**Press-brake tending robot with suction frame**

**Who needs it and why**
- Sheet-metal shops that run their own press brakes and repair their own machines.
- They need a six-axis robot arm with a suction frame. It takes blanks off a table, holds them through each bend, turns them over and stacks them.
- We plan 300 robots a year.

**Work**
- Payload 50 kg at the tool flange.
- Reach 2.2 m, from the turning axis to the wrist's centre.
- Steel sheets up to 2 x 1 m and 20 kg. A strip of 200 mm along both long edges stays free for the brake.
- Tables may stand anywhere round the robot. One straight behind it must be reachable by turning either way.
- Turning speed about the foot: at least 100 degrees a second.
- Repeatability at the tool flange: within 0.2 mm either way.

**Fit**
- Tool flange to ISO 9409-1-100-6-M8.
- Foot, with its sockets, within a floor plate of 750 x 750 mm.
- At most 800 kg with the suction frame, for the cranes in these halls.
- Supply: three-phase 400 V and compressed air at 0.6 MPa.
- Oil mist and scale dust, 5 to 40 °C.

**Safety**
- A held sheet stays held when power or air fails.
- With the drives dead, a person at the foot can free each axis by itself.
- Behind the controller's limits, hard stops on the first three axes stop the laden arm from full speed. A part spent in doing so may be replaced.

**Upkeep**
- Any motor or cable can be changed on site, with the robot on its foot.

**Maker**
- A machine builder with welding, sheet-metal, turning, milling, gear-cutting, grinding and paint shops, and suppliers of forgings, mouldings, castings, extrusions, heat treatment, drives, pneumatics and electronics.

---

**What the arm really carries**

A frame that supports a 2 m sheet is heavy. Two aluminium rails, ten cross bars, two end plates and 24 cups, with what joins them to the flange, come to about 32 kg. If the 50 kg counted the frame, only 18 kg would be left for a 20 kg sheet. So I size the drives for 50 kg at the flange face on top of the frame.

For reach I put the shoulder 300 mm ahead of the turning axis, with a 930 mm lower arm and a 950 mm forearm that lies 180 mm above the elbow. Stretched, that is 300 + 930 + √(950² + 180²) = 2,197 mm.

With arm and wrist stretched level, flange, frame and load alone put 86 kg x 9.81 x 2.1 m = 1,770 N m on J2. All links together bring it to about 3,950 N m. J3 sees about 1,410, against a rated 1,600.

**Holding up the shoulder**

A 21.5 N m motor on a 184:1 cycloidal reducer gives 21.5 x 184 x 0.85 = 3,360 N m at J2, which is too little. A counterweight that takes off 1,450 N m at 0.4 m would weigh 370 kg and break the 800 kg limit. A larger motor and reducer would carry the whole load all day.

I choose a gas spring between the turret's rear and a crank pin in the lower arm, 80 mm ahead of J2. Its 50 mm rod pushes with 13 kN when the arm is upright. With the arm level, the gas has shrunk from 780 to 574 cm³ and the push is 18 kN, on a lever of 80 mm: about 1,450 N m. The worst pose left is the arm leaning 55 degrees back with the forearm laid back, at about 2,900 N m. The spring's price is that backswing: a little past 55 degrees its rod meets the slot in the arm.

**Turning all the way round**

J1 needs speed and a way for cables. A 3 kW motor drives a hollow reducer through a 4:1 spur pair, 139:1 in all, so 3,000 rpm becomes 129 degrees a second. Cables looped round the outside would have to follow a full turn. Mine climb a fixed tube on the axis, and 1.5 m of free length shares the half turn at 120 degrees a metre.

A fixed stop can't allow a half turn both ways. An 18 mm finger and a 30 mm lug at 245 mm radius cost 48/245 rad, or 11 degrees. So the lug tips over a swinging dog, which stops it 3 degrees past the half turn on either side.

One arcminute of play at J1 is 0.64 mm at full reach. That rules out ordinary planetary gearheads, and all six axes get cycloidal reducers with preloaded main bearings. J1's spur pair loses 0.06 mm at 96 mm radius, ahead of a 34.86:1 reducer, which is 0.04 mm at the wrist.

**A slim wrist**

The J5 and J6 motors could sit at the wrist. Each is 80 mm square and 175 mm long, beside the brake's tools, and the J6 motor's leads would have to cross J5. I put both in the root of the forearm, where they drive two concentric shafts. The outer one turns J5 through a mitre pair and an 80:1 reducer. The inner one runs on through a small mitre pair, three spur gears and another mitre pair to J6. Tilting J5 also turns J6's train, and the controller corrects for it.

J5 gives 265 N m. The frame and the tilting parts ask about 115, and 50 kg at the flange face (215 mm out) adds 105. A 20 kg sheet hangs lower, 438 mm out, and adds 86. J4 sees nearly the same and gives 300. But 50 kg hung from the cups would ask about 330 of J5, so I limit sheets to 30 kg.

**Gripping the sheet**

The outermost cups reach 865 mm from the middle lengthwise and 258 mm across. A 2 x 1 m sheet then overhangs 135 mm at the ends, and 242 mm stay free along each long edge. A 60 mm cup at 0.06 MPa holds 170 N. Two ejectors serve twelve cups each, balanced about the flange, so either holds 2 kN against a sheet of 0.2 kN. On edge, as it is turned over, only friction holds the sheet: at 0.1 on oily steel, plain lips would give 0.2 kN from either, with nothing to spare. So the cups have eight ribs inside the lip, which press through the oil, and I buy them to a rating of 40 N sideways each on oiled steel. One ejector's twelve then hold 12 x 40 = 480 N, over twice the sheet's 196 N, which is to be tested.

A vacuum pump would stop with the power. The ejectors' supply valves are normally open, so they go on sucking without current, and non-return valves keep the vacuum for a time when air fails. A bought rotary feed-through takes air and signals across J6.

On sheets narrower than 916 mm the outer cups would stand in the brake's strip. So the box is also to hold ten cross bars of 280 mm, not in the model yet, with their own hoses and their own cups 60 mm off the middle. Each changes at two M8 screws. The rails reach 140.5 mm off the middle and then set the limit: 2 x (140.5 + 200) = 681 mm.

**Castings, shafts and gears**

At 300 a year, sand casting suits the eight large bodies. Weldments would need many fitted plates and stress relief, and die-casting tools are too much for this number. Base, turret, lower arm and elbow housing are ductile iron, for stiffness. The lower arm's waist is a closed box of about 150 x 144 mm with 12 to 13 mm walls. J2's full peak of 9,300 N m on its 250 cm³ gives about 37 MPa.

The four bodies beyond J4 are aluminium A356, since every kilogram there loads three axes. Castings get draft and 3 mm of stock on machined faces. Reducers sit on pilots, and one diamond pin clocks each of their rings of screws.

Spur gears are 16MnCr5, hobbed, case hardened and ground. Bevels are bought as lapped pairs and set with shims. Shafts are turned from 42CrMo4. The forearm's aluminium grows when warm, so a wave washer keeps the outer shaft's front bearing on its shoulder.

**Building and repairing it**

The J1 reducer goes into the turret and the turret onto the base. Then come the lower arm with its J2 reducer, the gas spring (uncharged until both pins are locked), the elbow, the motor housing, the forearm and the wrist.

The motors of J1 to J4 unscrew from outside, but the arm must be propped before J2's, J3's or J4's comes off, as the brake goes with it. For the J5 and J6 motors the forearm comes off at eight M8 screws, with a hoist. Clamps, glands and conduit open for a single lead. A new lead goes through the J1 tube with its bare end first, since J2's 46 mm power plug can't pass the 52 mm bore beside the other lines.

**Check against the brief**

- Payload: met at the flange on J2 to J5, as above.
- Reach: 2,197 mm, met as 2.2 m.
- Sheet and free edge: met for a 2 x 1 m sheet, with 242 mm free. Met down to 916 mm wide with the long cross bars. Missed on narrower sheets: the short bars, which are still to be drawn, would bring it down to 681 mm, and below that a frame with closer rails has to be worked out.
- Tables all round: met, 180 degrees either way.
- Turning speed: met, 129 degrees a second at the motor's rated speed.
- Repeatability: to be tested. J6's long train adds about 0.16 mm of play at the outermost cups, though not at the flange's centre.
- Tool flange: met, with six M8 threads on a 100 mm circle, a 63 mm pilot and an 8 mm pin.
- Foot: met. It is 600 mm square, and the sockets reach 339 mm behind the axis.
- Mass: I budgeted 630 kg, and the links add up to about 702 kg. That is 11% over my budget but within 800; to be weighed.
- Supply: met. All motors are 400 V, and the ejectors run on 0.6 MPa.
- Oil, dust and temperature: to be tested. Motors and reducers have O-rings, and the other fixed joints of the grease rooms have liquid gasket.
- Sheet held: met for loss of power with the sheet level, by one ejector's 2 kN against 0.2 kN. Not shown for loss of air, as leaks use up the vacuum behind the non-return valves. On edge, one ejector's cups are rated to hold 480 N against 196 N, which is to be tested on oily sheet. How long the vacuum lasts without air is to be tested; if that is too short to secure the sheet, the ejectors need a reserve tank of air.
- Freeing the axes: met on the robot's side, with six buttons on the base, one for each brake. The cabinet has to bring the battery that feeds them.
- Hard stops: missed on J2 and J3. J2's buffer holds 71 cm³ x 4 J = 280 J, and the laden arm brings about 1,100 J at full speed. J3's holds 50 cm³ x 4 J = 200 J against more than 300, so the controller must brake first. Both need crush tubes instead, spent in one hit and sized for the full-speed energy and the drive's push. Their stroke may cost travel, as J2's rod meets its slot soon after the backward limit. Force and stroke have to be worked out together with the castings that bear them: J2's peak torque alone pushes with 9,300 / 0.15 = 62 kN. J1's dog is spent by a full-speed hit, and whether it stops the arm is to be tested.
- Motors and cables on site: met, with the hoist named above.

Two more weak spots remain. The leads through J4 twist 360 degrees a metre, which is all that their type allows. That leaves no margin, so before release they need more than their 0.5 m between conduit and clamp, or a type that bears more twist. And the suction frame can reach the forearm and the base, so I block both zones in the controller.

**Stops, short bars, a narrow frame and leads still to come**

The model that follows still has the polyurethane buffers, only the long cross bars, no suction frame for sheets narrower than 681 mm, and leads through J4 with no margin in twist. All four hold up the release.

design.py (build123d, millimetres) builds the pieces and their assembly, and ends with product, the parts list, where each made piece names the folder of its shop programs. Its other words: bodies: what moves as one, the first standing still; joins: how the copies of a body hold; joints: a tree, each at 0 in the pose drawn; holds_by: the pair that keeps a setting, or hand, or load; stops: copies that meet at the end of a range; loops: pins that close a linkage; couples: gears, screws, belts and cables; followers: pushed along until they touch; cables: drawn only; order: each copy with the way it comes from, and how far; show: about six seconds of the product at work; stands: false if it is held, hung or bolted down; mounted: what a wall, door or bench holds; pushed: stays until it is moved on; yearly: how many are made in a year; spec: the ratings, loads, sizes and flows of such a product; drives: what moves each axis; tools: tool points with their payload; tolerances: datums, sizes and fits that matter, by piece. Part 1 of 5:

FILE: design.py
"""Six-axis press-brake tending robot, 50 kg at 2.2 m, with a gas-spring balancer and a suction frame."""

import functools
import math
from bisect import bisect
from itertools import accumulate
from typing import NamedTuple

from build123d import *


# ---------------------------------------------------------------- axes and pose
SHOULDER_OUT = 300
SHOULDER_UP = 540  # above the foot
ARM_LENGTH = 930
ELBOW_UP = 180
FOREARM_LENGTH = 950
FLANGE_OUT = 215  # J5 to the tool flange
FEED_HIGH = 50  # the rotary feed-through between tool flange and suction frame
LEAN, DIP, SWIVEL = 29, 8, 24  # lower arm from upright, forearm from level, suction frame from square
TRAVEL = {"J1": (-180, 180), "J2": (-55, 135), "J3": (-130, 80), "J4": (-180, 180), "J5": (-120, 120), "J6": (-360, 360)}
# These limits are the controller's; the outer conduit sets the backward one of J3. Just past them J1 meets a swinging dog, and J2 and J3 meet buffers.
BUFFERED = {"J2": (-55.5, 137), "J3": (-132, 83)}

# Each link has a frame: X to the right, Y forward, Z up.
FLOOR = Location()
ARM = Pos(0, SHOULDER_OUT, SHOULDER_UP) * Rot(-LEAN, 0, 0)
ELBOW = ARM * Pos(0, 0, ARM_LENGTH) * Rot(LEAN - DIP, 0, 0)
FOREARM = ELBOW * Pos(0, 0, ELBOW_UP)
WRIST = FOREARM * Pos(0, FOREARM_LENGTH, 0)
TILT = WRIST * Rot(DIP - 90, 0, 0)
FLANGE = TILT * Rot(0, -SWIVEL, 0)
GRIPPER = FLANGE * Pos(0, FLANGE_OUT + FEED_HIGH, 0) * Rot(90, 0, 0)
UP, DOWN, RIGHT, LEFT, FRONT, BACK = (0, 0, 1), (0, 0, -1), (1, 0, 0), (-1, 0, 0), (0, 1, 0), (0, -1, 0)

# ---------------------------------------------------------------- shop standards
STOCK = 3  # left on cast faces that are machined
DRAFT = 2
EDGE_BREAK = 0.4  # the chamfer on milled edges that a hand meets
FIT = 0.04  # comes off a pilot or pin: the mean play of H7/h7
RELIEF = 0.5  # keeps a second face clear, so that a joint seats on one face only
PRESS, WIDE_PRESS = 0.04, 0.08  # goes onto a pressed pin; onto a tube or bush over 30 mm
BACKLASH, BEVEL_BACKLASH = 0.03, 0.04  # comes off the teeth of each gear
PITCH = {3: 0.5, 4: 0.7, 5: 0.8, 6: 1, 8: 1.25, 10: 1.5, 12: 1.75, 16: 2, 20: 2.5, 24: 3}
TAP_DRILL = {3: 2.5, 4: 3.3, 5: 4.2, 6: 5, 8: 6.8, 10: 8.5, 12: 10.2, 16: 14, 20: 17.5, 24: 21}
CLEARANCE = {3: 3.4, 4: 4.5, 5: 5.5, 6: 6.6, 8: 9, 10: 11, 12: 13.5, 16: 17.5}
COUNTERBORE = {4: 8, 5: 10, 6: 11, 8: 15, 10: 18, 12: 20, 16: 26}
HEAD = {3: (5.5, 2.5), 4: (7, 3), 5: (8.5, 4), 6: (10, 5), 8: (13, 6), 10: (16, 8), 12: (18, 10), 16: (24, 14)}  # ISO 4762: across, socket
KEYS = {12: (4, 4, 2.5), 19: (6, 6, 3.5), 30: (6, 6, 3.5), 32: (10, 8, 5)}  # DIN 6885: wide, high, deep; the hollow 30 takes a size less
KEY_12, KEY_30 = 12, 16  # long
WASHERS = {8: (8.4, 16, 1.6), 10: (10.5, 20, 2)}  # ISO 7089, hardened
LARGE_DOWEL, SMALL_DOWEL = (8, 20), (5, 12)
DIAMOND_PRESS = 0.02  # goes onto a diamond pin's p6 shank
DIAMOND_LAND, DIAMOND_FLANK = {8: 1, 5: 0.6}, 30  # a diamond pin keeps two lands this wide, and its flanks stand at this angle to the line through them
BEARINGS = {"6000": (10, 26, 8), "6001": (12, 28, 8), "6906": (30, 47, 9), "6813": (65, 85, 10), "6815": (75, 95, 10)}  # all with C3 clearance
ON_BASE = (Align.CENTER, Align.CENTER, Align.MIN)


def housing_of(bearing_number, tight=False):
    """An H7 seat, in which the ring slides, or a tight M7 one."""
    across = BEARINGS[bearing_number][1]
    return across + ((-0.02 if across > 30 else -0.01) if tight else 0.01)


def journal_of(bearing_number):
    """A k5 journal."""
    bore = BEARINGS[bearing_number][0]
    return bore + (0.01 if bore > 18 else 0.005)


def face(way, x=0, y=0, z=0):
    """The plane through a point that looks one of the six ways."""
    return Plane((x, y, z), x_dir=FRONT if way[0] else RIGHT, z_dir=way)


def polar(radius, angle):
    return radius * math.cos(math.radians(angle)), radius * math.sin(math.radians(angle))


def outward(axis, radius, angle):
    """The plane that looks out from the Z of another, at an angle from its X."""
    at = axis.from_local_coords((*polar(radius, angle), 0))
    return Plane(at, x_dir=axis.z_dir, z_dir=at - axis.origin)


def pair(x, y):
    return (-x, -y), (x, y)


def corners(x, y):
    return (x, y), (-x, y), (-x, -y), (x, -y)


class Ring(NamedTuple):
    """A circle of screws."""
    size: int
    count: int
    circle: float
    start: float = 0
    skip: tuple = ()

    @property
    def at(self):
        return tuple(polar(self.circle / 2, self.start + 360 * k / self.count) for k in range(self.count) if k not in self.skip)

    @property
    def dowel(self):
        return LARGE_DOWEL if self.size > 8 else SMALL_DOWEL


class Holes(NamedTuple):
    """Like holes in one face. kind: drilled, reamed or tapped; head: the counterbore's diameter and depth."""
    face: Plane
    at: tuple
    d: float
    depth: float
    kind: str = "drilled"
    through: bool = False
    head: tuple = (0, 0)
    above: float = 0  # how far the metal may rise above the face

    @property
    def drilled_depth(self):
        return self.depth if self.through or self.kind == "drilled" else self.depth + (3 * PITCH[self.d] if self.kind == "tapped" else 1)

    def outline(self):
        wide, deep = self.head if self.head[0] else (self.d, 0)
        core = TAP_DRILL[self.d] if self.kind == "tapped" else self.d
        foot = self.drilled_depth if self.kind == "reamed" else self.depth
        steps = [(wide / 2, self.above), (wide / 2, -deep), (self.d / 2, -deep), (self.d / 2, -foot), (core / 2, -foot), (core / 2, -self.drilled_depth)]
        return [(0, self.above), *dict.fromkeys(steps), (0, -self.drilled_depth)]


def tapped(plane, ring, depth, through=False):
    return Holes(plane, ring.at, ring.size, depth, "tapped", through)


def clear(plane, ring, depth, sunk=0):
    return Holes(plane, ring.at, CLEARANCE[ring.size], depth, through=True, head=(COUNTERBORE[ring.size], sunk) if sunk else (0, 0))


def dowel_hole(plane, ring, side=1):
    """For the dowel that clocks a ring, half a pitch before its first screw. side is -1 in a face that looks away from the screws' heads."""
    d, long = ring.dowel
    return Holes(plane, (polar(ring.circle / 2, side * (ring.start - 180 / ring.count)),), d, long / 2, "reamed")


def zero_hole(axis, radius, angle):
    """Each joint has one on either side. At its zero the two lie in a plane with its axis, and take a two-pin gauge"""
    return Holes(outward(axis, radius, angle), ((0, 0),), 5, 6, "reamed", above=3)


class Seat(NamedTuple):
    """An H7 bore with its lead-in."""
    face: Plane
    d: float
    depth: float
    lead: float = 0.5
    above: float = 0
    at = ((0, 0),)

    def outline(self):
        r = self.d / 2
        return list(dict.fromkeys([(0, self.above), (r + self.lead, self.above), (r + self.lead, 0), (r, -self.lead), (r, -self.depth), (0, -self.depth)]))


class Pad(NamedTuple):
    """A face that is milled flat out to a diameter."""
    face: Plane
    d: float
    above: float = STOCK + 1
    at = ((0, 0),)

    def outline(self):
        return [(0, self.above), (self.d / 2, self.above), (self.d / 2, 0), (0, 0)]


class Dimple(NamedTuple):
    """What a 118 degree drill leaves."""
    face: Plane
    d: float
    depth: float
    above: float = 3
    at, kind, through, head = ((0, 0),), "drilled", False, (0, 0)

    @property
    def drilled_depth(self):
        return self.depth

    def outline(self):
        return [(0, self.above), (self.d / 2, self.above), (self.d / 2, -self.depth), (0, -self.depth - self.d / 2 / math.tan(math.radians(59)))]


class Round(NamedTuple):
    """A turned shape: steps (diameter, from, to) along Z, with every outer corner chamfered. lead: the diameter of a 20 degree cone at its top, for a seal's lip; entry: of one under its widest step."""
    outside: tuple
    inside: tuple = ()
    edge: float = 0.5
    lead: float = 0
    entry: float = 0

    def contour(self, inside=False):
        steps, way = (self.inside, -1) if inside else (self.outside, 1)
        points = []
        for k, (d, low, high) in enumerate(steps):
            for z, other, inward in ((low, k - 1, 1), (high, k + 1, -1)):
                rise = way * (d - steps[other][0]) / 2 if 0 <= other < len(steps) else 9
                edge = min(self.edge, rise / 2) if d and rise > 0.2 else 0
                points += [(d / 2 - way * edge, z), (d / 2, z + inward * edge)][::inward]
        cone = lambda wide, narrow: (wide - narrow) / 2 / math.tan(math.radians(20))
        if self.lead and not inside:
            points[-2:] = [(d / 2, high - cone(d, self.lead)), (self.lead / 2, high)]
        if self.entry and not inside:
            (d, low, _), first = max(steps), 4 * steps.index(max(steps))
            points[first:first + 2] = [(self.entry / 2, low), (d / 2, low + cone(d, self.entry))]
        return list(dict.fromkeys(points))

    def outline(self):
        inner = self.contour(True) if self.inside else [(0, self.outside[0][1]), (0, self.outside[-1][2])]
        return self.contour() + inner[::-1]


def outline_of(points, plane=Plane.XZ, radii=()):
    """A closed sketch through the points; radii rounds the corners, one number for each."""
    with BuildSketch(plane) as sketch:
        turn = sum(a[0] * b[1] - a[1] * b[0] for a, b in zip(points, [*points[1:], points[0]]))
        Polygon(*(points if turn > 0 else points[::-1]), align=None)
        for point, radius in zip(points, radii):
            if radius:
                fillet(sketch.vertices().sort_by_distance((*point, 0))[0], radius)
    return sketch.sketch


def spun(points, radii=()):
    """The solid that an outline (radius, height) sweeps about Z."""
    with BuildPart() as part:
        revolve(outline_of(points, radii=radii), Axis.Z)
    return part.part


def machine(*features):
    """Cuts holes, seats and pads out of the part that is being built."""
    for feature in features:
        with Locations(feature.face), Locations(*feature.at):
            add(spun(feature.outline()), mode=Mode.SUBTRACT)


def cast(skin, rooms):
    """Starts a part as a casting: its skin, less the rooms that cores leave."""
    add(skin)
    for room in rooms:
        add(room, mode=Mode.SUBTRACT)


def blend(radius):
    """Rounds the seams that the last feature left on a casting."""
    fillet(edges(Select.NEW), radius)


def prism(plane, length, radius, size=None):
    """A round bar, or a rectangular one with round corners, that stands on a plane."""
    with BuildPart() as part:
        with BuildSketch(plane):
            RectangleRounded(*size, radius) if size else Circle(radius)
        extrude(amount=length)
    return part.part


def keyway_reach(bore):
    return bore / 2 + KEYS[bore][1] - KEYS[bore][2] + 0.3


def keyway(bore, low, high):
    """Cuts a hub's keyway toward +X."""
    with Locations((0, 0, low)):
        Box(keyway_reach(bore), KEYS[bore][0], high - low, align=(Align.MIN, Align.CENTER, Align.MIN), mode=Mode.SUBTRACT)


def undercut(step):
    """Cuts a groove (diameter, from, to) in a bore."""
    d, low, high = step
    with Locations((0, 0, low)):
        Cylinder(d / 2, high - low, align=ON_BASE, mode=Mode.SUBTRACT)


def key_plane(shaft, middle):
    """The floor of a key seat on the +X side of a shaft."""
    return Plane((shaft / 2 - KEYS[shaft][2], 0, middle), x_dir=UP, z_dir=RIGHT)


def key_shape(shaft, middle, length):
    with BuildPart() as part:
        with BuildSketch(key_plane(shaft, middle)):
            SlotOverall(length, KEYS[shaft][0])
        extrude(amount=KEYS[shaft][1])
    return part.part


# ---------------------------------------------------------------- gear teeth
def tooth_half_angle(module, teeth, radius, backlash):
    """Half the angle that a 20 degree involute tooth takes at a radius."""
    involute = lambda angle: math.tan(angle) - angle
    pitch, pressure = module * teeth / 2, math.radians(20)
    return (math.pi * module / 2 - backlash) / (2 * pitch) + involute(pressure) - involute(math.acos(min(pitch * math.cos(pressure) / radius, 1)))


class Teeth(NamedTuple):
    module: float
    count: int
    low: float
    high: float

    @property
    def tip(self):
        return self.module * (self.count + 2)


def tooth_gaps(teeth):
    """The sketch of all gaps of a spur gear, with a tooth on +X."""
    module, count = teeth[:2]
    pitch = module * count / 2
    root, start = pitch - 1.25 * module, max(pitch - module, pitch * math.cos(math.radians(20)))
    half = lambda radius: 180 / count - math.degrees(tooth_half_angle(module, count, radius, BACKLASH))
    with BuildSketch() as gap:
        with BuildLine():
            radii = [start + (pitch + 1.1 * module - start) * k / 4 for k in range(5)]
            flanks = [Spline(*[polar(r, side * half(r)) for r in radii]) for side in (1, -1)]
            feet = [polar(root, side * half(start) * 0.72) for side in (1, -1)]
            Polyline(flanks[0] @ 0, *feet, flanks[1] @ 0)
            Polyline(flanks[0] @ 1, (pitch + 2 * module, 0), flanks[1] @ 1)
        make_face()
    with BuildSketch(Plane.XY.offset(teeth.low)) as gaps:
        with PolarLocations(0, count, 180 / count):
            add(gap.sketch)
    return gaps.sketch


def hob(teeth):
    """Cuts spur teeth into the part that is being built."""
    extrude(tooth_gaps(teeth), teeth.high - teeth.low, UP, mode=Mode.SUBTRACT)


class Bevel(NamedTuple):
    """A bevel gear with its apex at the origin: web and back are its two faces."""
    module: float
    count: int
    mate: int
    width: float
    web: float
    back: float
    hub: float


def bevel_blank(gear):
    """The toothed body of a bevel gear, with a tooth on +X."""
    module, cone = gear.module, math.atan(gear.count / gear.mate)
    reach, count = module * gear.count / 2 / math.sin(cone), gear.count / math.cos(cone)
    inner, pitch = 1 - gear.width / reach, module * count / 2
    spot = lambda k, h: (k * (reach * math.sin(cone) + h * math.cos(cone)), k * (reach * math.cos(cone) - h * math.sin(cone)))
    heel = spot(1, -2.2 * module)
    flank = []
    for radius in (pitch + module * k for k in (-1.25, -0.8, -0.4, 0, 0.4, 0.8, 1.3)):
        angle = math.pi / count - tooth_half_angle(module, count, radius, BEVEL_BACKLASH)
        flank.append((radius * math.sin(angle), radius * math.cos(angle) - pitch))
    gap = flank + [(-across, h) for across, h in flank[::-1]]
    ends = [Wire.make_polygon([(spot(k, h)[0], k * across, spot(k, h)[1]) for across, h in gap]) for k in (inner - 0.05, 1.08)]
    with BuildPart() as part:
        revolve(outline_of([(0, gear.web), (spot(inner, -1.6 * module)[0], gear.web), spot(inner, module), spot(1, module), heel, (gear.hub / 2, heel[1] + 1), (gear.hub / 2, gear.back), (0, gear.back)]), Axis.Z)
        with PolarLocations(0, gear.count, 180 / gear.count):
            add(Solid.make_loft(ends, ruled=True), mode=Mode.SUBTRACT)
    return part.part


def in_mesh(first, first_count, place, count):
    """The place of a gear, turned about its own axis until it meshes with the first."""
    one, two = Plane(first), Plane(place)
    crossed = abs(one.z_dir.dot(two.z_dir)) < 0.5
    ways = (two.z_dir, one.z_dir) if crossed else (two.origin - one.origin, one.origin - two.origin)
    angles = [math.degrees(math.atan2(way.dot(p.y_dir), way.dot(p.x_dir))) for p, way in zip((one, two), ways)]
    return place * Rot(0, 0, angles[1] - (180 - angles[0] * first_count) / count)


# ---------------------------------------------------------------- sculpted bodies
def section_at(x, y0, y1, z0, z1, n, mid, slope):
    """The outline across X: y0 to y1 wide at height mid, z0 to z1 high. n: 2 an ellipse, 6 nearly square. Both halves lean in by slope."""
    y, half, edges = (y0 + y1) / 2, (y1 - y0) / 2, []
    for high in (z1 - mid, z0 - mid):
        lean = min(slope * abs(high), 0.6 * half)
        turns = [k * math.pi / 400 for k in range(401)]
        rise = [abs(math.sin(t)) ** (2 / n) if 0 < k < 400 else 0 for k, t in enumerate(turns)]
        fine = [Vector(x, y + (half - lean * r) * math.copysign(abs(math.cos(t)) ** (2 / n), math.cos(t)), mid + high * r) for t, r in zip(turns, rise)]
        run = [0, *accumulate((b - a).length for a, b in zip(fine, fine[1:]))]
        spots = [(bisect(run, s := run[-1] * k / 16) - 1, s) for k in range(1, 16)]
        points = [fine[0], *(fine[i] + (fine[i + 1] - fine[i]) * ((s - run[i]) / (run[i + 1] - run[i])) for i, s in spots), fine[-1]]
        ways = [Vector(0, -lean, way * high).normalized() * (run[-1] / 16) for way in (1, -1)]
        edges.append(Edge.make_spline(points, ways, parameters=list(range(17)), scale=False))
    return Wire(edges)


def even(rows):
    """Rows at even steps, on curves that pass through the given ones and never overshoot them."""
    steps = [math.hypot(b[0] - a[0], max(abs(v - u) for u, v in zip(a[1:5], b[1:5]))) for a, b in zip(rows, rows[1:])]
    rates = [[(v - u) / h for u, v in zip(a, b)] for a, b, h in zip(rows, rows[1:], steps)]
    slopes = [rates[0], *([2 * p * q / (p + q) if p * q > 0 else 0 for p, q in zip(a, b)] for a, b in zip(rates, rates[1:])), rates[-1]]
    out, count = [], min(max(round(sum(steps) / 25), 10), 30)
    for i in range(count):
        s, k = i * sum(steps) / (count - 1), 0
        while k < len(steps) - 1 and s > steps[k]:
            s, k = s - steps[k], k + 1
        t, h = s / steps[k], steps[k]
        out.append([(1 + 2 * t) * (1 - t) ** 2 * a + t * (1 - t) ** 2 * h * p + t * t * (3 - 2 * t) * b + t * t * (t - 1) * h * q for a, b, p, q in zip(rows[k], rows[k + 1], slopes[k], slopes[k + 1])])
    return out


def body(rows, at, draft=DRAFT):
    """A smooth solid along the X of a plane through rows (x, y0, y1, z0, z1, n), parted at z = 0."""
    return Solid.make_loft([at * section_at(*row, 0, math.tan(math.radians(draft))) for row in even(rows)])


def slab(points, radii, low, high, edge):
    """A side outline (y, z) drawn out along X, with rounded edges."""
    with BuildPart() as part:
        extrude(outline_of(points, Plane.YZ.offset(low), radii), high - low, RIGHT)
        if edge:
            ends = part.faces().sort_by(Axis.X)
            fillet(ends[0].edges() + ends[-1].edges(), edge)
    return part.part


def egg(plane, radii, length):
    """Two circles, a length apart along X, and their common tangents."""
    turn = math.degrees(math.acos((radii[0] - radii[1]) / length))
    near, far = polar(radii[0], turn), polar(radii[1], turn)
    with BuildSketch(plane) as sketch:
        with BuildLine():
            back = ThreePointArc(near, (-radii[0], 0), (near[0], -near[1]))
            front = ThreePointArc((length + far[0], -far[1]), (length + radii[1], 0), (length + far[0], far[1]))
            Line(back @ 1, front @ 0)
            Line(front @ 1, back @ 0)
        make_face()
    return sketch.sketch


# ---------------------------------------------------------------- standard parts
@functools.cache
def make_screw(size, length):
    """ISO 4762."""
    across, socket = HEAD[size]
    with BuildPart() as part:
        revolve(outline_of([(0, -length), (size / 2 - 0.5, -length), (size / 2, 0.5 - length), (size / 2, 0), (across / 2, 0), (across / 2, 0.9 * size), (across / 2 - 0.1 * size, size), (0, size)]), Axis.Z)
        with BuildSketch(Plane.XY.offset(size)):
            RegularPolygon(socket / 2, 6, major_radius=False)
        extrude(amount=-0.55 * size, mode=Mode.SUBTRACT)
    return part.part


@functools.cache
def make_set_screw(size, length):
    """ISO 4026."""
    with BuildPart() as part:
        revolve(outline_of([(0, -length), (0.35 * size, -length), (size / 2, 0.15 * size - length), (size / 2, 0), (0, 0)]), Axis.Z)
        with BuildSketch():
            RegularPolygon(size / 4, 6, major_radius=False)
        extrude(amount=-0.4 * length, mode=Mode.SUBTRACT)
    return part.part


@functools.cache
def make_washer(bore, across, thick):
    with BuildPart() as part:
        Cylinder(across / 2, thick, align=ON_BASE)
        Hole(bore / 2)
    return part.part


@functools.cache
def make_dowel(d, length):
    """ISO 2338."""
    with BuildPart() as part:
        Cylinder(d / 2, length, align=ON_BASE)
        chamfer(part.edges().filter_by(GeomType.CIRCLE), 0.5)
    return part.part


@functools.cache
def make_diamond_pin(d, length):
    """A round shank to press in, and a head that bears only on two lands, which face along Y."""
    land, r = DIAMOND_LAND[d] / 2, (d - FIT) / 2
    slope = math.tan(math.radians(DIAMOND_FLANK))
    tip = math.sqrt(r ** 2 - land ** 2) + land / slope
    with BuildPart() as part:
        revolve(outline_of(Round(((d + DIAMOND_PRESS, 0, length / 2), (2 * r, length / 2, length))).outline()), Axis.Z)
        with BuildSketch(Plane.XY.offset(length / 2)):
            Circle(d)
            Polygon((tip * slope, 0), (0, tip), (-tip * slope, 0), (0, -tip), align=None, mode=Mode.SUBTRACT)
        extrude(amount=length / 2, mode=Mode.SUBTRACT)
    return part.part


@functools.cache
def make_nut(thread_size, flats, high):
    with BuildPart() as part:
        with BuildSketch():
            RegularPolygon(flats / 2, 6, major_radius=False)
            Circle(thread_size / 2, mode=Mode.SUBTRACT)
        extrude(amount=high)
    return part.part


@functools.cache
def make_circlip(groove, wide, lug, thick):
    """DIN 472, as it lies in its groove."""
    with BuildPart() as part:
        with BuildSketch():
            Circle(groove / 2)
            Circle(groove / 2 - wide, mode=Mode.SUBTRACT)
            with PolarLocations(groove / 2 - lug / 2, 2, -24, 96):
                Circle(lug / 2 - 0.05)
                Circle(1, mode=Mode.SUBTRACT)
            Rectangle(groove, 5, align=(Align.MIN, Align.CENTER), mode=Mode.SUBTRACT)
        extrude(amount=thick)
    return part.part


class Buffer(NamedTuple):
    """Solid polyurethane of 90 Shore A on a steel plate with a stud. Squeezed by 45 %, it has taken 4 J a cubic centimetre."""
    across: float
    high: float
    stud: int
    stud_long: float

    def thread(self, plane):
        return Holes(plane, ((0, 0),), self.stud, self.stud_long + 1, "tapped")


# The controller brakes before the limits. The buffers hold the drives' rated torque at 8 MPa, and stop the stretched, laden arm unharmed from half speed;
# backward, J2 then brings the gas spring to its slot. A buffer that has been met at full speed is replaced
J2_BUFFER, J3_BUFFER = Buffer(60, 25, 10, 14), Buffer(40, 40, 8, 12)


@functools.cache
def make_buffer(buffer):
    with BuildPart() as part:
        revolve(outline_of(Round(((buffer.stud, -buffer.stud_long, 0), (buffer.across, 0, buffer.high)), edge=1).outline()), Axis.Z)
    return part.part


@functools.cache
def make_key(shaft, length):
    """DIN 6885 A, lying as on its shaft."""
    return key_shape(shaft, 0, length)


@functools.cache
def make_o_ring(bore, cord):
    with BuildPart() as part:
        Torus((bore + cord) / 2, cord / 2)
    return part.part


@functools.cache
def make_lip_seal(shaft, across, wide):
    """DIN 3760 A."""
    r, big = shaft / 2, across / 2
    with BuildPart() as part:
        revolve(outline_of([(r + 1, 0), (big, 0), (big, wide), (big - 1.5, wide), (big - 1.5, 1.5), (r + 2.5, 1.5), (r + 2.5, wide - 1), (r + 0.8, wide - 1), (r, wide - 2), (r, wide - 2.5)]), Axis.Z)
    return part.part


@functools.cache
def make_inner_ring(number):
    bore, across, wide = BEARINGS[number]
    land = bore + 0.3 * (across - bore)
    with BuildPart() as part:
        revolve(outline_of(Round(((land, 0, 0.3 * wide), (land - 2, 0.3 * wide, 0.7 * wide), (land, 0.7 * wide, wide)), ((bore, 0, wide),), 0.3).outline()), Axis.Z)
    return part.part


@functools.cache
def make_outer_ring(number):
    """With the balls, cage and seals as one ring"""
    bore, across, wide = BEARINGS[number]
    land, rim, near = bore + 0.3 * (across - bore), across - 0.3 * (across - bore), 0.3 * wide + 0.03
    inside = ((rim, 0, 0.6), (land + 0.4, 0.6, near), (land - 1.94, near, wide - near), (land + 0.4, wide - near, wide - 0.6), (rim, wide - 0.6, wide))
    with BuildPart() as part:
        revolve(outline_of(Round(((across, 0, wide),), inside, 0.3).outline()), Axis.Z)
    return part.part


# ---------------------------------------------------------------- servo motors, insides
class Motor(NamedTuple):
    """Flange on z = 0, shaft along +Z. stator, brake and encoder are the lengths of its three parts; aim turns the sockets, None puts them on the back. power: the thread of the power socket."""
    side: float
    pilot: float
    screws: Ring
    flange: float
    shaft: int
    reach: float
    stator: float
    brake: float
    encoder: float
    aim: float = None
    power: int = 17

    @property
    def plugs(self):
        return self.power, ENCODER_PLUG

    @property
    def socket_block(self):
        power, encoder = (PLUG_SIZES[size][0] for size in self.plugs)
        return power + encoder + 4, power + 4, SOCKET_BLOCK_HIGH

    @property
    def socket_base(self):
        return Pos(0, (self.side + self.socket_block[1]) / 2, -self.stator - self.brake / 2) * Rot(0, self.aim, 0)

    @property
    def end_thread(self):
        return Holes(face(UP, z=self.reach), ((0, 0),), 10 if self.shaft > 20 else 6, 22 if self.shaft > 20 else 16, "tapped")

    @property
    def sockets(self):
        """The mouths of the power and the encoder socket."""
        power, encoder = (PLUG_SIZES[size][0] / 2 + 1.5 for size in self.plugs)
        if self.aim is None:
            return [Pos(0, y, -self.stator - self.brake - self.encoder) * Rot(180, 0, 0) for y in (-BACK_SOCKETS, BACK_SOCKETS)]
        return [self.socket_base * Pos(x, 0, SOCKET_BLOCK_HIGH / 2) for x in (-encoder, power)]


MOTOR_SPIGOT, MOTOR_CORD, MOTOR_GROOVE = 4, 1.5, (2, 1.15)
PLUG_SIZES = {17: (22, 26), 23: (28, 36), 40: (46, 56)}  # round connectors by their thread: across, long
ENCODER_PLUG, SOCKET_BLOCK_HIGH, SOCKET_LENGTH, BACK_SOCKETS = 17, 30, 8, 16
BIG_FLANGE, MID_FLANGE, SMALL_FLANGE = Ring(10, 4, 165, 45), Ring(8, 4, 115, 45), Ring(6, 4, 90, 45)
J1_MOTOR = Motor(155, 130, BIG_FLANGE, 14, 32, 58, 112, 52, 18, 90, 23)
J2_MOTOR = Motor(155, 130, BIG_FLANGE, 14, 32, 58, 145, 52, 45, -90, 40)
J3_MOTOR = Motor(155, 130, BIG_FLANGE, 14, 32, 58, 135, 52, 25, 90, 23)
J4_MOTOR = Motor(104, 95, MID_FLANGE, 10, 19, 40, 85, 50, 30, 0)
WRIST_MOTOR = Motor(80, 70, SMALL_FLANGE, 8, 19, 40, 105, 40, 30)


def motor_seat(plane, motor, spare):
    """The groove for the O-ring round a motor's pilot, and the pilot's seat below it."""
    wide, deep = MOTOR_GROOVE
    return Seat(plane, motor.pilot + 2 * wide, deep, 0), Seat(plane.offset(-deep), motor.pilot, MOTOR_SPIGOT + spare - deep, 0.3)


def motor_section(motor, z):
    """The square frame, with a flute behind each flange screw."""
    with BuildSketch(Plane.XY.offset(z)) as sketch:
        RectangleRounded(motor.side - 2, motor.side - 2, 0.24 * motor.side)
        with Locations(*motor.screws.at):
            Circle(motor.screws.size + 0.5, mode=Mode.SUBTRACT)
    return sketch.sketch


def rotor_steps(motor):
    """Code disc, brake disc, magnets, journal and shaft end."""
    back, neck = -motor.stator - motor.brake, motor.shaft + 8
    brake = back + motor.brake / 2
    return ((0.3 * motor.side, back - 10, back - 7), (10, back - 7, brake - 3), (0.6 * motor.side, brake - 3, brake + 3), (neck, brake + 3, 16 - motor.stator),
            (0.48 * motor.side, 16 - motor.stator, -22), (neck, -22, MOTOR_SPIGOT), (motor.shaft, MOTOR_SPIGOT, motor.reach))


def rotor_room(motor):
    steps = rotor_steps(motor)
    shift = lambda k: 0.05 if steps[k][0] > steps[k + 1][0] else -0.05
    ends = [steps[0][1] - 0.5, *(steps[k][2] + shift(k) for k in range(5)), MOTOR_SPIGOT]
    return spun(Round([(d + (1.5 if k in (0, 2, 4) else 0.06), ends[k], ends[k + 1]) for k, (d, *_) in enumerate(steps[:-1])], edge=0).outline())


def add_sockets(motor):
    for socket, size in zip(motor.sockets, motor.plugs):
        with Locations(socket):
            Cylinder(size / 2, SOCKET_LENGTH, align=ON_BASE)


@functools.cache
def make_stator(motor):
    with BuildPart() as part:
        with BuildSketch():
            RectangleRounded(motor.side, motor.side, 0.14 * motor.side)
        extrude(amount=-motor.flange)
        extrude(motor_section(motor, -motor.flange), motor.stator - motor.flange, DOWN)
        revolve(outline_of(Round(((motor.pilot - FIT, -1, MOTOR_SPIGOT),)).outline()), Axis.Z)
        add(rotor_room(motor), mode=Mode.SUBTRACT)
        machine(clear(Plane.XY, motor.screws, motor.flange))
    return part.part


@functools.cache
def make_rotor(motor):
    with BuildPart() as part:
        revolve(outline_of(Round(rotor_steps(motor)).outline()), Axis.Z)
        add(key_shape(motor.shaft, motor.reach * 0.6, motor.reach * 0.65))
        machine(motor.end_thread)
    return part.part


@functools.cache
def make_brake(motor):
    with BuildPart() as part:
        extrude(motor_section(motor, -motor.stator), motor.brake, DOWN)
        chamfer(part.faces().sort_by(Axis.Z)[-1].edges() + part.faces().sort_by(Axis.Z)[0].edges(), 1)
        add(rotor_room(motor), mode=Mode.SUBTRACT)
        if motor.aim is not None:
            with Locations(motor.socket_base):
                Box(*motor.socket_block)
            with Locations(motor.socket_base * Pos(0, -motor.socket_block[1] / 2)):
                Box(motor.brake - 8, 4, SOCKET_BLOCK_HIGH)
            add_sockets(motor)
    return part.part


@functools.cache
def make_encoder(motor):
    back = -motor.stator - motor.brake
    with BuildPart() as part:
        revolve(outline_of([(0, back), (0.4 * motor.side, back), (0.38 * motor.side, back - motor.encoder), (0, back - motor.encoder)], radii=(0, 0, 5, 0)), Axis.Z)
        add(rotor_room(motor), mode=Mode.SUBTRACT)
        if motor.aim is None:
            add_sockets(motor)
    return part.part


@functools.cache
def make_plug(size):
    across, long = PLUG_SIZES[size]
    with BuildPart() as part:
        revolve(outline_of(Round(((across, 0, long / 2), (size, long / 2, long)), ((size, 0, SOCKET_LENGTH), (0, SOCKET_LENGTH, long))).outline()[:-1]), Axis.Z)
    return part.part


# ---------------------------------------------------------------- cycloidal reducers
# Ratios and ratings are those of the frame sizes named; the bolt circles, the input shafts and the end walls are drawn to suit the castings
class Reducer(NamedTuple):
    """The case's mounting face is z = 0: its pilot points to -Z, flange and nose to +Z. Each size is (diameter, reach from that face)."""
    pilot: tuple
    flange: tuple
    nose: tuple
    carrier: tuple  # diameter, from, to
    rim: Ring
    hub: Ring
    input: Round
    ratio: float  # with the carrier as the output; one less where the case is
    sunk: float = 0
    web: tuple = ()  # where the case is the output: its end wall, which carries the input's far bearing
    passage: tuple = ()  # the grease's way through the carrier: from the axis, angle, across

    @property
    def rim_holes(self):
        return clear(face(UP, z=self.flange[1]), self.rim, self.flange[1], self.sunk)

    @property
    def hub_holes(self):
        return tapped(face(UP, z=self.carrier[2]), self.hub, 1.5 * self.hub.size + 5)

    @property
    def hub_dowel(self):
        return dowel_hole(self.hub_holes.face, self.hub)

    @property
    def key_at(self):
        return sum(self.input.outside[0][1:]) / 2


SEAL_CORD, SEAL_GROOVE = 2, (2.7, 1.55)
J1_REDUCER = Reducer((300, 25), (347, 30), (296, 60), (250, -25, 72), Ring(12, 16, 324, 11.25), Ring(16, 12, 200), Round(((112, -33, 10), (126, 10, 30), (100, 30, 50)), ((66, -33, 50),)), 34.86, passage=(110, 15, 10))
J2_REDUCER = Reducer((250, 52), (295, 24), (245, 62), (222, -47, 79), Ring(10, 16, 271, 11.25), Ring(16, 12, 180), Round(((30, -47, -10), (64, -10, 10), (30, 10, 55), (50, 55, 122)), ((0, -47, 68), (32, 68, 122))), 185, 11, (-52, -47.5))
J3_REDUCER = Reducer((196, 44), (238, 22), (196, 36), (170, -42, 58), Ring(10, 16, 217, 11.25), Ring(12, 10, 130), Round(((50, -127, -60), (30, -60, -10), (56, -10, 10), (30, 10, 30)), ((32, -127, -73), (0, -73, 30))), 156)
J4_REDUCER = Reducer((182, 22), (222, 20), (182, 35), (150, -20, 45), Ring(8, 12, 204, 15), Ring(10, 12, 112, 15, (2, 3, 8, 9)),
                     Round(((66, -74, -52), (journal_of("6815"), -52, -40), (80, -40, -24), (66, -24, -15), (76, -15, -3), (60, -3, 10)), ((44, -74, 10),)), 32.54, passage=(60, 255, 10))
J5_REDUCER = Reducer((134, 20), (159, 16), (130, 28), (118, -24, 24), Ring(6, 12, 147, 15), Ring(8, 10, 100, 18), Round(((30, -33, -14), (36, -14, 0), (46, 0, 10), (24, 10, 24))), 81, 0, (24.5, 28))
J6_REDUCER = Reducer((110, 8), (133, 20), (112, 50), (100, -6, 55), Ring(5, 18, 122, 0, (0, 9)), Ring(6, 12, 78, 15), Round(((12, -29 + RELIEF, -9), (20, -9, 8), (34, 8, 18), (20, 18, 34))), 81, passage=(25, 90, 6))
J1_SLEEVE_HOLES = tapped(face(DOWN, z=J1_REDUCER.input.outside[0][1]), Ring(6, 6, 96), 12)
J4_SLEEVE_HOLES = tapped(face(DOWN, z=J4_REDUCER.input.outside[0][1]), Ring(4, 6, 54), 9)
J5_INPUT_THREAD = Holes(face(DOWN, z=J5_REDUCER.input.outside[0][1]), ((0, 0),), 6, 14, "tapped")
J6_INPUT_THREAD = Holes(face(DOWN, z=J6_REDUCER.input.outside[0][1]), ((0, 0),), 5, 10, "tapped")
J5_SPIGOT = (84, 4)
GREASE_WINDOWS = (75, 40)  # in the end wall of J2: from the axis, across


def stage_span(reducer):
    return 3, reducer.flange[1] - 3


@functools.cache
def make_reducer_case(reducer):
    (pilot, deep), (flange, thick), (nose, high) = reducer[:3]
    bore, (low, top) = reducer.carrier[0] + 0.06, stage_span(reducer)
    with BuildPart() as part:
        revolve(outline_of(Round(((pilot - FIT, -deep, 0), (flange, 0, thick), (nose, thick, high)), ((bore, -deep, low - 0.03), (reducer.carrier[0] + 8.1, low - 0.03, top + 0.03), (bore, top + 0.03, high))).outline()), Axis.Z)
        add(make_washer(pilot - FIT, pilot + 2 * SEAL_GROOVE[0], SEAL_GROOVE[1]), mode=Mode.SUBTRACT)
        machine(reducer.rim_holes, dowel_hole(face(DOWN), reducer.rim, -1))
        if reducer.web:
            with BuildSketch(Plane.XY.offset(reducer.web[0])):
                Circle(bore / 2 + 2)
                if reducer is J5_REDUCER:
                    with Locations(*reducer.hub._replace(start=reducer.hub.start + 90 - DIP).at):
                        Circle(COUNTERBORE[reducer.hub.size] / 2, mode=Mode.SUBTRACT)
                else:
                    with PolarLocations(GREASE_WINDOWS[0], 6):
                        Circle(GREASE_WINDOWS[1] / 2, mode=Mode.SUBTRACT)
            extrude(amount=reducer.web[1] - reducer.web[0])
    return part.part


@functools.cache
def make_reducer_carrier(reducer):
    """With its cranks, cycloid discs and main bearings as one body"""
    (across, back, front), (low, top) = reducer.carrier, stage_span(reducer)
    steps = reducer.input.outside
    with BuildPart() as part:
        revolve(outline_of(Round(((across - FIT, back, low), (across + 8, low, top), (across - FIT, top, front))).outline()), Axis.Z)
        if reducer is J5_REDUCER:
            revolve(outline_of(Round(((J5_SPIGOT[0] - FIT, back - J5_SPIGOT[1], back + 1),)).outline()), Axis.Z)
            machine(Seat(face(DOWN, z=back - J5_SPIGOT[1]), 54, 15), J5_CARRIER_HOLES, dowel_hole(face(DOWN, z=back), reducer.hub, -1))
        else:
            machine(reducer.hub_holes, reducer.hub_dowel)
        for d, start, end in steps:
            with Locations((0, 0, start - 0.03)):
                Cylinder(d / 2 + 0.05, end - start + 0.06, align=ON_BASE, mode=Mode.SUBTRACT)
        if reducer is J1_REDUCER:
            Hole(reducer.input.inside[0][0] / 2)
        elif reducer is J4_REDUCER:
            Hole(steps[-1][0] / 2 + 0.05)  # the sleeve's whole end lies open, for the anvil
        if reducer.passage:
            with Locations(polar(*reducer.passage[:2])):
                Hole(reducer.passage[2] / 2)
    return part.part


J5_CARRIER_HOLES = clear(face(UP, z=J5_REDUCER.carrier[2]), J5_REDUCER.hub, J5_REDUCER.carrier[2] - J5_REDUCER.carrier[1], 11)


@functools.cache
def make_reducer_input(reducer):
    with BuildPart() as part:
        revolve(outline_of(reducer.input.outline()), Axis.Z)
        if reducer in (J2_REDUCER, J3_REDUCER):
            keyway(*max(reducer.input.inside))
        elif reducer in (J1_REDUCER, J4_REDUCER):
            machine(J1_SLEEVE_HOLES if reducer is J1_REDUCER else J4_SLEEVE_HOLES)
        else:
            shaft = reducer.input.outside[0][0]
            add(key_shape(shaft, reducer.key_at, KEY_12 if shaft == 12 else KEY_30), mode=Mode.SUBTRACT)
            machine(J5_INPUT_THREAD if reducer is J5_REDUCER else J6_INPUT_THREAD)
    return part.part


# ---------------------------------------------------------------- base
FOOT, FOOT_THICK, FOOT_CORNER = 600, 28, 70
J1_FACE = 275
DECK_TOP = J1_FACE - J1_REDUCER.carrier[2]
DECK_UNDER, RIM_TOP, RIM_INSIDE = 175, J1_FACE - 5, 180
BELL = [(0, 5), (274, 5), (274, FOOT_THICK - 2), (246, FOOT_THICK + 3), (216, 120), (204, DECK_UNDER), (200, RIM_TOP), (RIM_INSIDE + 3, RIM_TOP), (RIM_INSIDE, DECK_TOP + 6), (0, DECK_TOP + 6)]
BELL_ROOM = [(0, -2 * STOCK), (240, -2 * STOCK), (200, 116), (186, DECK_UNDER), (0, DECK_UNDER)]
GUSSET, GUSSET_THICK = [(190, 20), (372, 20), (372, 34), (190, 190)], 18
BOX_WIDE, BOX_HIGH, BOX_BACK, BOX_MIDDLE = 264, 172, -306, 100
WINDOW = (210, 104)
BOX_FACE = face(BACK, y=BOX_BACK, z=BOX_MIDDLE)
BOX_TURNS = (0, -90)  # the connectors' box at the rear, and the service box on the left
SERVICE_FACE = Plane(Rot(0, 0, BOX_TURNS[1]) * Location(BOX_FACE))
ANCHORS = Holes(face(UP, z=FOOT_THICK), corners(262, 190) + corners(190, 262), 22, FOOT_THICK + STOCK, through=True, head=(44, 2), above=1)  # M20 anchor bolts
FOOT_DOWELS = Holes(face(UP, z=FOOT_THICK), corners(280, 155), 9, FOOT_THICK + STOCK, through=True)
FOOT_PAD = Pad(face(DOWN), 1.5 * FOOT)
DECK_SEAT = Seat(face(UP, z=DECK_TOP + 6), J1_REDUCER.carrier[0], 6)
TUBE_COLLAR_SEAT = Seat(face(UP, z=DECK_TOP), 74, 5)
TUBE_SEAT = Seat(face(UP, z=DECK_TOP - 5), 60, DECK_TOP - 5 - DECK_UNDER)
DECK_HOLES = clear(face(DOWN, z=DECK_UNDER), J1_REDUCER.hub, DECK_TOP - DECK_UNDER, 2)
DECK_DOWEL = dowel_hole(TUBE_COLLAR_SEAT.face, J1_REDUCER.hub, -1)
PLATE_SCREWS = corners(118, 45)
BOX_HOLES = [Holes(plane, PLATE_SCREWS, 6, 12, "tapped") for plane in (BOX_FACE, SERVICE_FACE)]
BASE_EARTH = Holes(face(DOWN, -80, -112, DECK_UNDER), ((0, 0),), 4, 8, "tapped")
SITE_EARTH = Holes(face(UP, -116, -272, BOX_HIGH), ((0, 0),), 8, 19, "tapped", head=(22, 1.5), above=2)  # on a bare spot face, for the site's bonding conductor of 10 mm2
HARNESS_THREADS = Holes(face(DOWN, y=-155, z=DECK_UNDER), pair(33, 0), 6, 14, "tapped")
LIFT_OUT, LIFT_UP, LIFT_BOSS = 345, 76, 22
LIFT_THREADS = tapped(face(UP, z=LIFT_UP), Ring(16, 4, 2 * LIFT_OUT, 45), 28)  # for eye bolts DIN 580 M16, of which one carries 700 kg
BASE_ZERO = zero_hole(face(UP, z=250), 201, 0)
# The turret's lug tips the dog over until one wing lies on the box, which lets J1 turn 3 degrees past the half turn either way. The dog stands in a clevis, its pin in double shear.
DOG_SWING, DOG_THICK, DOG_HUB, DOG_PIN = 30, 25, 25, 25
DOG_WING, DOG_TIP = (70, 20), 10  # the middle of a wing's round tip, and its radius
DOG_FINGER = ((24, DOG_WING[1] + DOG_TIP), (9, 100))
DOG_UP = BOX_HIGH + DOG_TIP + DOG_WING[0] * math.sin(math.radians(DOG_SWING)) - DOG_WING[1] * math.cos(math.radians(DOG_SWING))
CLEVIS_BACK, CLEVIS_WALL, CLEVIS_GAP, CLEVIS_WIDE, CLEVIS_FLOOR = -280, 22, 26, 56, BOX_HIGH + 0.5
CLEVIS_FACES = face(FRONT, y=CLEVIS_BACK + CLEVIS_WALL, z=DOG_UP), face(BACK, y=CLEVIS_BACK + CLEVIS_WALL + CLEVIS_GAP, z=DOG_UP)
DOG_SHOULDER, DOG_STUD = 60, 27
DOG_SEAT = Holes(face(BACK, y=CLEVIS_BACK, z=DOG_UP), ((0, 0),), DOG_PIN, DOG_SHOULDER, "reamed")
DOG_THREAD = Holes(DOG_SEAT.face.offset(-DOG_SEAT.drilled_depth - 1.5), DOG_SEAT.at, 20, DOG_STUD - 1, "tapped", above=2)
DOG_HOLE = Holes(face(UP, z=DOG_THICK), ((0, 0),), DOG_PIN, DOG_THICK, "reamed", True)
PLUG_SIZE, WRIST_PLUG = 10, 6


def grease_port(plane, depth, sunk):
    """A sunk, tapped hole for a screw plug, and the bore on to the grease room."""
    return Dimple(plane, 20, sunk), Holes(plane.offset(-sunk - 3), ((0, 0),), PLUG_SIZE, 12, "tapped", above=4), Holes(plane, ((0, 0),), TAP_DRILL[PLUG_SIZE], depth, through=True)


def wrist_port(plane, wall):
    """A flush thread for a small screw plug, and the bore on to the grease room."""
    return Holes(plane, ((0, 0),), WRIST_PLUG, 8, "tapped", above=2), Holes(plane, ((0, 0),), TAP_DRILL[WRIST_PLUG], wall, through=True)


def grease_outlet(seat, reducer, below, outside):
    """From the mouth of a carrier's passage into its seat, and from there out to the side."""
    radius, angle, _ = reducer.passage
    *port, bore = grease_port(outward(seat.offset(-below), outside, -angle), outside - radius + 6, 1.5)
    return *port, bore._replace(through=False), Holes(seat, (polar(radius, -angle),), bore.d, below)


# Each grease room has an inlet on one side of its reducer and an outlet on the other, so that new grease drives out the old and no pressure lifts a seal.
J1_OUTLET = grease_outlet(TUBE_COLLAR_SEAT.face, J1_REDUCER, 14, 203)


@functools.cache
def base_skin():
    with BuildPart() as part:
        with BuildSketch(Plane.XY.offset(-STOCK)):
            RectangleRounded(FOOT, FOOT, FOOT_CORNER)
        extrude(amount=FOOT_THICK + STOCK, taper=DRAFT)
        revolve(outline_of(BELL, radii=(0, 0, 0, 16, 150, 150, 6, 3, 6, 0)), Axis.Z)
        with PolarLocations(0, 4, 45):
            add(gusset())
        blend(4)
        with Locations(*LIFT_THREADS.at):
            Cone(LIFT_BOSS + 3, LIFT_BOSS, LIFT_UP, align=ON_BASE)
        with Locations(*(Rot(0, 0, turn) for turn in BOX_TURNS)):
            add(box())
        for side, thick in zip(CLEVIS_FACES, (CLEVIS_WALL, 42)):
            add(prism(side.shift_origin(side.origin - Vector(0, 0, 8)).offset(STOCK), -thick - STOCK, 12, (CLEVIS_WIDE, CLEVIS_WIDE + 16)))
    return part.part


def base_rooms():
    windows = [prism(holes.face.offset(10), -190, 12, WINDOW) for holes in BOX_HOLES]
    return spun(BELL_ROOM, (0, 0, 130, 12, 0)), *windows, prism(face(UP, z=DECK_UNDER - 5), 50, TUBE_SEAT.d / 2 - STOCK)


def box():
    with BuildPart() as part:
        with BuildSketch(Plane.XY.offset(-STOCK)), Locations((0, BOX_BACK - 7)):
            RectangleRounded(BOX_WIDE + 12, 164, 12, align=(Align.CENTER, Align.MIN))
        extrude(amount=BOX_HIGH + STOCK, taper=DRAFT)
        with BuildSketch(BOX_FACE):
            Rectangle(FOOT, FOOT)
        extrude(amount=20, mode=Mode.SUBTRACT)
    return part.part


def gusset():
    with BuildPart() as part:
        with BuildSketch(Plane.XY.offset(GUSSET[0][1])), Locations((GUSSET[0][0], 0)):
            Rectangle(GUSSET[1][0] - GUSSET[0][0], GUSSET_THICK + 6, align=(Align.MIN, Align.CENTER))
        extrude(amount=GUSSET[3][1], taper=DRAFT / 2)
        extrude(outline_of(GUSSET), GUSSET_THICK, both=True, mode=Mode.INTERSECT)
    return part.part


def make_base():
    with BuildPart() as part:
        cast(base_skin(), base_rooms())
        machine(FOOT_PAD, DECK_SEAT, TUBE_COLLAR_SEAT, TUBE_SEAT, ANCHORS, FOOT_DOWELS, DECK_HOLES, DECK_DOWEL, *BOX_HOLES, BASE_EARTH, HARNESS_THREADS, LIFT_THREADS, BASE_ZERO)
        with Locations((0, CLEVIS_BACK + CLEVIS_WALL + CLEVIS_GAP / 2, CLEVIS_FLOOR)):
            Box(CLEVIS_WIDE + 2, CLEVIS_GAP, CLEVIS_WIDE + 2, align=ON_BASE, mode=Mode.SUBTRACT)
        machine(DOG_SEAT, Dimple(DOG_SEAT.face, DOG_PIN - 0.2, DOG_SEAT.drilled_depth), DOG_THREAD, SITE_EARTH, *J1_OUTLET)
    return part.part


def make_stop_dog():
    side = [DOG_WING, (DOG_WING[0], DOG_FINGER[0][1]), *DOG_FINGER]
    with BuildPart() as part:
        with BuildSketch():
            add(outline_of([*side, *((-x, y) for x, y in side[::-1])], Plane.XY, (0, 0, 8, 4, 4, 8, 0, 0)))
            for x in (-DOG_WING[0], DOG_WING[0]):
                add(egg(Plane.XY.rotated((0, 0, math.degrees(math.atan2(DOG_WING[1], x)))), (DOG_HUB, DOG_TIP), math.hypot(*DOG_WING)))
        extrude(amount=DOG_THICK)
        machine(DOG_HOLE)
    return part.part


def make_dog_screw():
    """ISO 7379, set snug with thread locker."""
    top = DOG_SHOULDER + 16
    with BuildPart() as part:
        revolve(outline_of(Round(((DOG_THREAD.d, -DOG_STUD, 0), (DOG_PIN - 2 * FIT, 0, DOG_SHOULDER), (36, DOG_SHOULDER, top))).outline()), Axis.Z)
        with BuildSketch(Plane.XY.offset(top)):
            RegularPolygon(6, 6, major_radius=False)
        extrude(amount=-9, mode=Mode.SUBTRACT)
    return part.part


TUBE_COLLAR_LOW = 18

TUBE_COLLAR_TOP = TUBE_COLLAR_LOW + TUBE_COLLAR_SEAT.depth - RELIEF  # the J1 carrier seats on the deck alone
CABLE_TUBE = Round(((TUBE_SEAT.d + WIDE_PRESS, 0, TUBE_COLLAR_LOW), (TUBE_COLLAR_SEAT.d - 1, TUBE_COLLAR_LOW, TUBE_COLLAR_TOP), (TUBE_SEAT.d, TUBE_COLLAR_TOP, 190)), ((52, 0, 190),), 0.8, 56)  # the seal's track is hardened and plunge ground


def make_cable_tube():
    with BuildPart() as part:
        revolve(outline_of(CABLE_TUBE.outline()), Axis.Z)
    return part.part


# The harness is clamped under the deck and at the turret's mouth, and lies in a loose loop in the base. The 1.5 m between the clamps twist with J1, by 120 degrees a metre
CABLE_TUBE_FOOT = TUBE_SEAT.face.origin.Z - CABLE_TUBE.outside[0][2]
LEADS = {"J2 power": 13, "J1 encoder": 6.5, "J1 power": 11, "J5 power": 9, "J4 power": 9, "J3 power": 11, "air 2": 10, "air 1": 10, "user cable": 7, "J2 encoder": 6.5,
         "J6 power": 9, "J3 encoder": 6.5, "J4 encoder": 6.5, "J5 encoder": 6.5, "J6 encoder": 6.5}
HARNESS_WAYS = dict(zip(LEADS, Ring(0, 10, 39).at + Ring(0, 5, 14, 324).at))
HARNESS_CLAMP, HARNESS_DROP = (80, 24, 88), 55


def make_harness_clamp():
    """Its two halves and their rubber insert as one body"""
    wide, long, high = HARNESS_CLAMP
    with BuildPart() as part:
        with BuildSketch(face(BACK, z=HARNESS_DROP)):
            with Locations((0, high / 2 - HARNESS_DROP)):
                RectangleRounded(wide, high, 2)
            for name, at in HARNESS_WAYS.items():
                with Locations(at):
                    Circle(LEADS[name] / 2, mode=Mode.SUBTRACT)
        extrude(amount=long / 2, both=True)
        machine(Holes(face(UP, z=high), HARNESS_THREADS.at, CLEARANCE[6], high, through=True))
    return part.part


class Clamp(NamedTuple):
    """A block that stands on z = 0, with ways (x, z, diameter) along Y and two sunk screws."""
    size: tuple
    ways: tuple
    screw: int
    span: float
    sunk: float

    @property
    def holes(self):
        return Holes(face(UP, z=self.size[2]), pair(self.span / 2, 0), CLEARANCE[self.screw], self.size[2], through=True, head=(COUNTERBORE[self.screw], self.sunk))

    def threads(self, plane, depth, through=False):
        return Holes(plane, self.holes.at, self.screw, depth, "tapped", through)


@functools.cache
def make_clamp(clamp):
    """Its halves and their rubber insert as one body"""
    wide, long, high = clamp.size
    with BuildPart() as part:
        with BuildSketch(face(BACK)):
            RectangleRounded(wide, high, 2, align=(Align.CENTER, Align.MIN))
            for x, z, d in clamp.ways:
                with Locations((x, z)):
                    Circle(d / 2, mode=Mode.SUBTRACT)
        extrude(amount=long / 2, both=True)
        machine(clamp.holes)
    return part.part


# Connector plate and service plate, each in the frame of its box's face
PLATE_SIZE, PLATE_THICK = (256, 132), 5
SOCKET_AT, SOCKET_CUT, SOCKET_FLANGE = ((-80, 0), (-28, 0), (24, 0)), (35, 65), (43, 93)  # size 10 B heavy connectors
SOCKET_SCREWS, SOCKET_DEEP = corners(16, 41.5), 18
AIR_AT, AIR_THREAD = ((78, 24), (78, -8)), 16
PANEL_NUT = (AIR_THREAD, 20, 5)
EARTH_AT, TERMINAL_THICK, TERMINAL_MOUTH = (90, -38), 1, (16, 0, 2.5)
BUTTON_AT = tuple((x, y) for x in (-88, -58) for y in (30, 0, -30))  # J1 to J6
BOARD_AT, BOARD_SIZE, BOARD_THICK, BOARD_STAND = (34, 0), (132, 92), 1.6, 10
BOARD_SCREWS = corners(61, 41)
CELL_AT, CELL_SCREWS = (52, -22), ((-6, 2.75), (6, 49.25))  # Keystone 2460 holder, from its plus pin
BRAKE_ROWS = [12.5 * (2 - k) for k in range(6)]
LINE_X, BUTTON_X, COIL_X, BOARD_INLET, BOARD_BACKUP = -52, -26, 6, (-44, 38), (22, -38)
STANDOFF_AT = tuple((BOARD_AT[0] + x, BOARD_AT[1] + y) for x, y in BOARD_SCREWS)
PLATE_TOP = face(UP, z=PLATE_THICK)
PLATE_HOLES = Holes(PLATE_TOP, PLATE_SCREWS, CLEARANCE[6], PLATE_THICK, through=True)
AIR_HOLES = Holes(PLATE_TOP, AIR_AT, AIR_THREAD + 0.5, PLATE_THICK, through=True)
BUTTON_HOLES = AIR_HOLES._replace(at=BUTTON_AT)
PLATE_M4 = Holes(PLATE_TOP, (*((a + x, b + y) for a, b in SOCKET_AT for x, y in SOCKET_SCREWS), EARTH_AT), 4, PLATE_THICK, "tapped", True)
PLATE_M3 = Holes(PLATE_TOP, STANDOFF_AT, 3, PLATE_THICK, "tapped", True)


def make_connector_plate():
    with BuildPart() as part:
        with BuildSketch():
            RectangleRounded(*PLATE_SIZE, 6)
            with Locations(*SOCKET_AT):
                RectangleRounded(*SOCKET_CUT, 2, mode=Mode.SUBTRACT)
        extrude(amount=PLATE_THICK)
        machine(PLATE_HOLES, AIR_HOLES, PLATE_M4)
    return part.part


def make_service_plate():
    with BuildPart() as part:
        with BuildSketch():
            RectangleRounded(*PLATE_SIZE, 6)
        extrude(amount=PLATE_THICK)
        machine(PLATE_HOLES, BUTTON_HOLES, PLATE_M3)
    return part.part


BUTTON_DEEP = 24


@functools.cache
def make_release_button():
    """Its cap lies below its rim, so that nothing presses it by chance."""
    with BuildPart() as part:
        revolve(outline_of(Round(((AIR_THREAD, -BUTTON_DEEP, 0), (20, 0, 4)), ((0, -BUTTON_DEEP, 2.5), (14, 2.5, 4))).outline()), Axis.Z)
    return part.part


@functools.cache
def make_socket():
    with BuildPart() as part:
        with BuildSketch():
            RectangleRounded(*SOCKET_FLANGE, 4)
        extrude(amount=4)
        with BuildSketch():
            RectangleRounded(SOCKET_FLANGE[0], SOCKET_CUT[1] + 8, 5)
        extrude(amount=28)
        with BuildSketch(Plane.XY.offset(28)):
            RectangleRounded(*SOCKET_CUT, 2)
        extrude(amount=-14, mode=Mode.SUBTRACT)
        with BuildSketch():
            RectangleRounded(SOCKET_CUT[0] - 1, SOCKET_CUT[1] - 1, 2)
        extrude(amount=-SOCKET_DEEP)
        machine(Holes(face(UP, z=4), SOCKET_SCREWS, CLEARANCE[4], 4, through=True))
    return part.part


@functools.cache
def make_ring_terminal():
    long, _, high = TERMINAL_MOUTH
    with BuildPart() as part:
        with BuildSketch():
            Circle(4)
            Rectangle(long - 4, 3, align=(Align.MIN, Align.CENTER))
            Circle(2.15, mode=Mode.SUBTRACT)
        extrude(amount=TERMINAL_THICK)
        add(prism(face(LEFT, *TERMINAL_MOUTH), long / 2, high - 0.2))
    return part.part


def make_air_coupling():
    with BuildPart() as part:
        with BuildSketch():
            RegularPolygon(9.5, 6, major_radius=False)
        extrude(amount=12)
        Cylinder(AIR_THREAD / 2, 18, align=(Align.CENTER, Align.CENTER, Align.MAX))
        Hole(5)
    return part.part


BOARD_THREAD = Holes(face(UP, z=BOARD_STAND), ((0, 0),), 3, 6, "tapped")


def make_standoff():
    with BuildPart() as part:
        with BuildSketch():
            RegularPolygon(2.75, 6, major_radius=False)
        extrude(amount=BOARD_STAND)
        Cylinder(1.5, 5, align=(Align.CENTER, Align.CENTER, Align.MAX))
        machine(BOARD_THREAD)
    return part.part


def make_brake_board():
    with BuildPart() as part:
        with BuildSketch():
            Rectangle(*BOARD_SIZE)
            with Locations(*BOARD_SCREWS):
                Circle(1.6, mode=Mode.SUBTRACT)
            with Locations(CELL_AT), Locations(*CELL_SCREWS):
                Circle(1.32, mode=Mode.SUBTRACT)
        extrude(amount=BOARD_THICK)
    return part.part


# ---------------------------------------------------------------- turret
DISC_ACROSS, DISC_TOP, GEAR_ROOF, BOSS_TOP = 450, 355, 338, 380
DISC = [(0, J1_FACE - STOCK), (DISC_ACROSS / 2, J1_FACE - STOCK), (DISC_ACROSS / 2 - 3, DISC_TOP - 8), (150, DISC_TOP), (44, DISC_TOP), (42, BOSS_TOP), (0, BOSS_TOP)]
GEAR_ROOM = [(0, 260), (147, 260), (145, GEAR_ROOF), (44, GEAR_ROOF), (44, 347), (28, 347), (28, BOSS_TOP + 12), (0, BOSS_TOP + 12)]
SKIRT_ROOM, SKIRT_ARC = [(180, 260), (211, 260), (206, 330), (184, 330)], (145, 255)  # the skirt is solid under the upright
J1_PINION_TEETH, J1_GEAR_TEETH = Teeth(2, 24, 0, 27), Teeth(2, 96, -3, 22)
J1_CENTRES = J1_PINION_TEETH.module * (J1_PINION_TEETH.count + J1_GEAR_TEETH.count) / 2
PEDESTAL_TURN, PEDESTAL_TOP, PEDESTAL_SIDE = -30, 435, 158
PEDESTAL = Plane(Rot(0, 0, PEDESTAL_TURN) * Pos(J1_CENTRES, 0, PEDESTAL_TOP))
PEDESTAL_NECK = [(34, -92), (72, -92), (58, -72), (55, -52), (74, -22), (34, -22)]
J2_FACE, RING_LEFT, RING_RIGHT, RING_ACROSS = -24, 3, 105, 296
RING = [(0, RING_LEFT - STOCK), (RING_ACROSS / 2, RING_LEFT - STOCK), (RING_ACROSS / 2 - 2, 72), (122, RING_RIGHT + STOCK), (0, RING_RIGHT + STOCK)]
J2_CARRIER_FACE = J2_FACE + J2_REDUCER.carrier[2]
RING_ROOM = [(0, -5), (127, -5), (127, 42), (108, 42), (108, J2_CARRIER_FACE - STOCK), (62, J2_CARRIER_FACE - STOCK), (62, 115), (0, 115)]
STOP_BACK, STOP_ALONG, STOP_X = 125, 150, -60  # the two flat pads on the lower arm that meet the buffers of J2
BUFFER_SEATS = [Pos(0, SHOULDER_OUT, SHOULDER_UP) * Rot(-angle, 0, 0) * Pos(0, side * (STOP_BACK + J2_BUFFER.high)) for side, angle in zip((-1, 1), BUFFERED["J2"])]
J2_BUFFERS = [J2_BUFFER.thread(Plane(seat * Location(face(side, STOP_X, z=STOP_ALONG)))) for seat, side in zip(BUFFER_SEATS, (FRONT, BACK))]
on_seat = lambda k, along, behind=0: tuple((BUFFER_SEATS[k] * Pos(0, behind, along)).position)[1:]
# The upright is a cored box of three walls. Its left cell, the buttress, lies in the sector that the lower arm leaves free
UPRIGHT, UPRIGHT_SPAN = [(58, 335), (150, 306), (276, 306), (388, 458), (215, 560), (140, 470), (64, 424)], (8, 100)
BUTTRESS, BUTTRESS_SPAN = [(70, 335), (150, 304), (282, 304), on_seat(1, 190, 18), on_seat(1, 190), on_seat(1, 64), (180, 406), on_seat(0, 64), on_seat(0, 194)], (-96, 16)
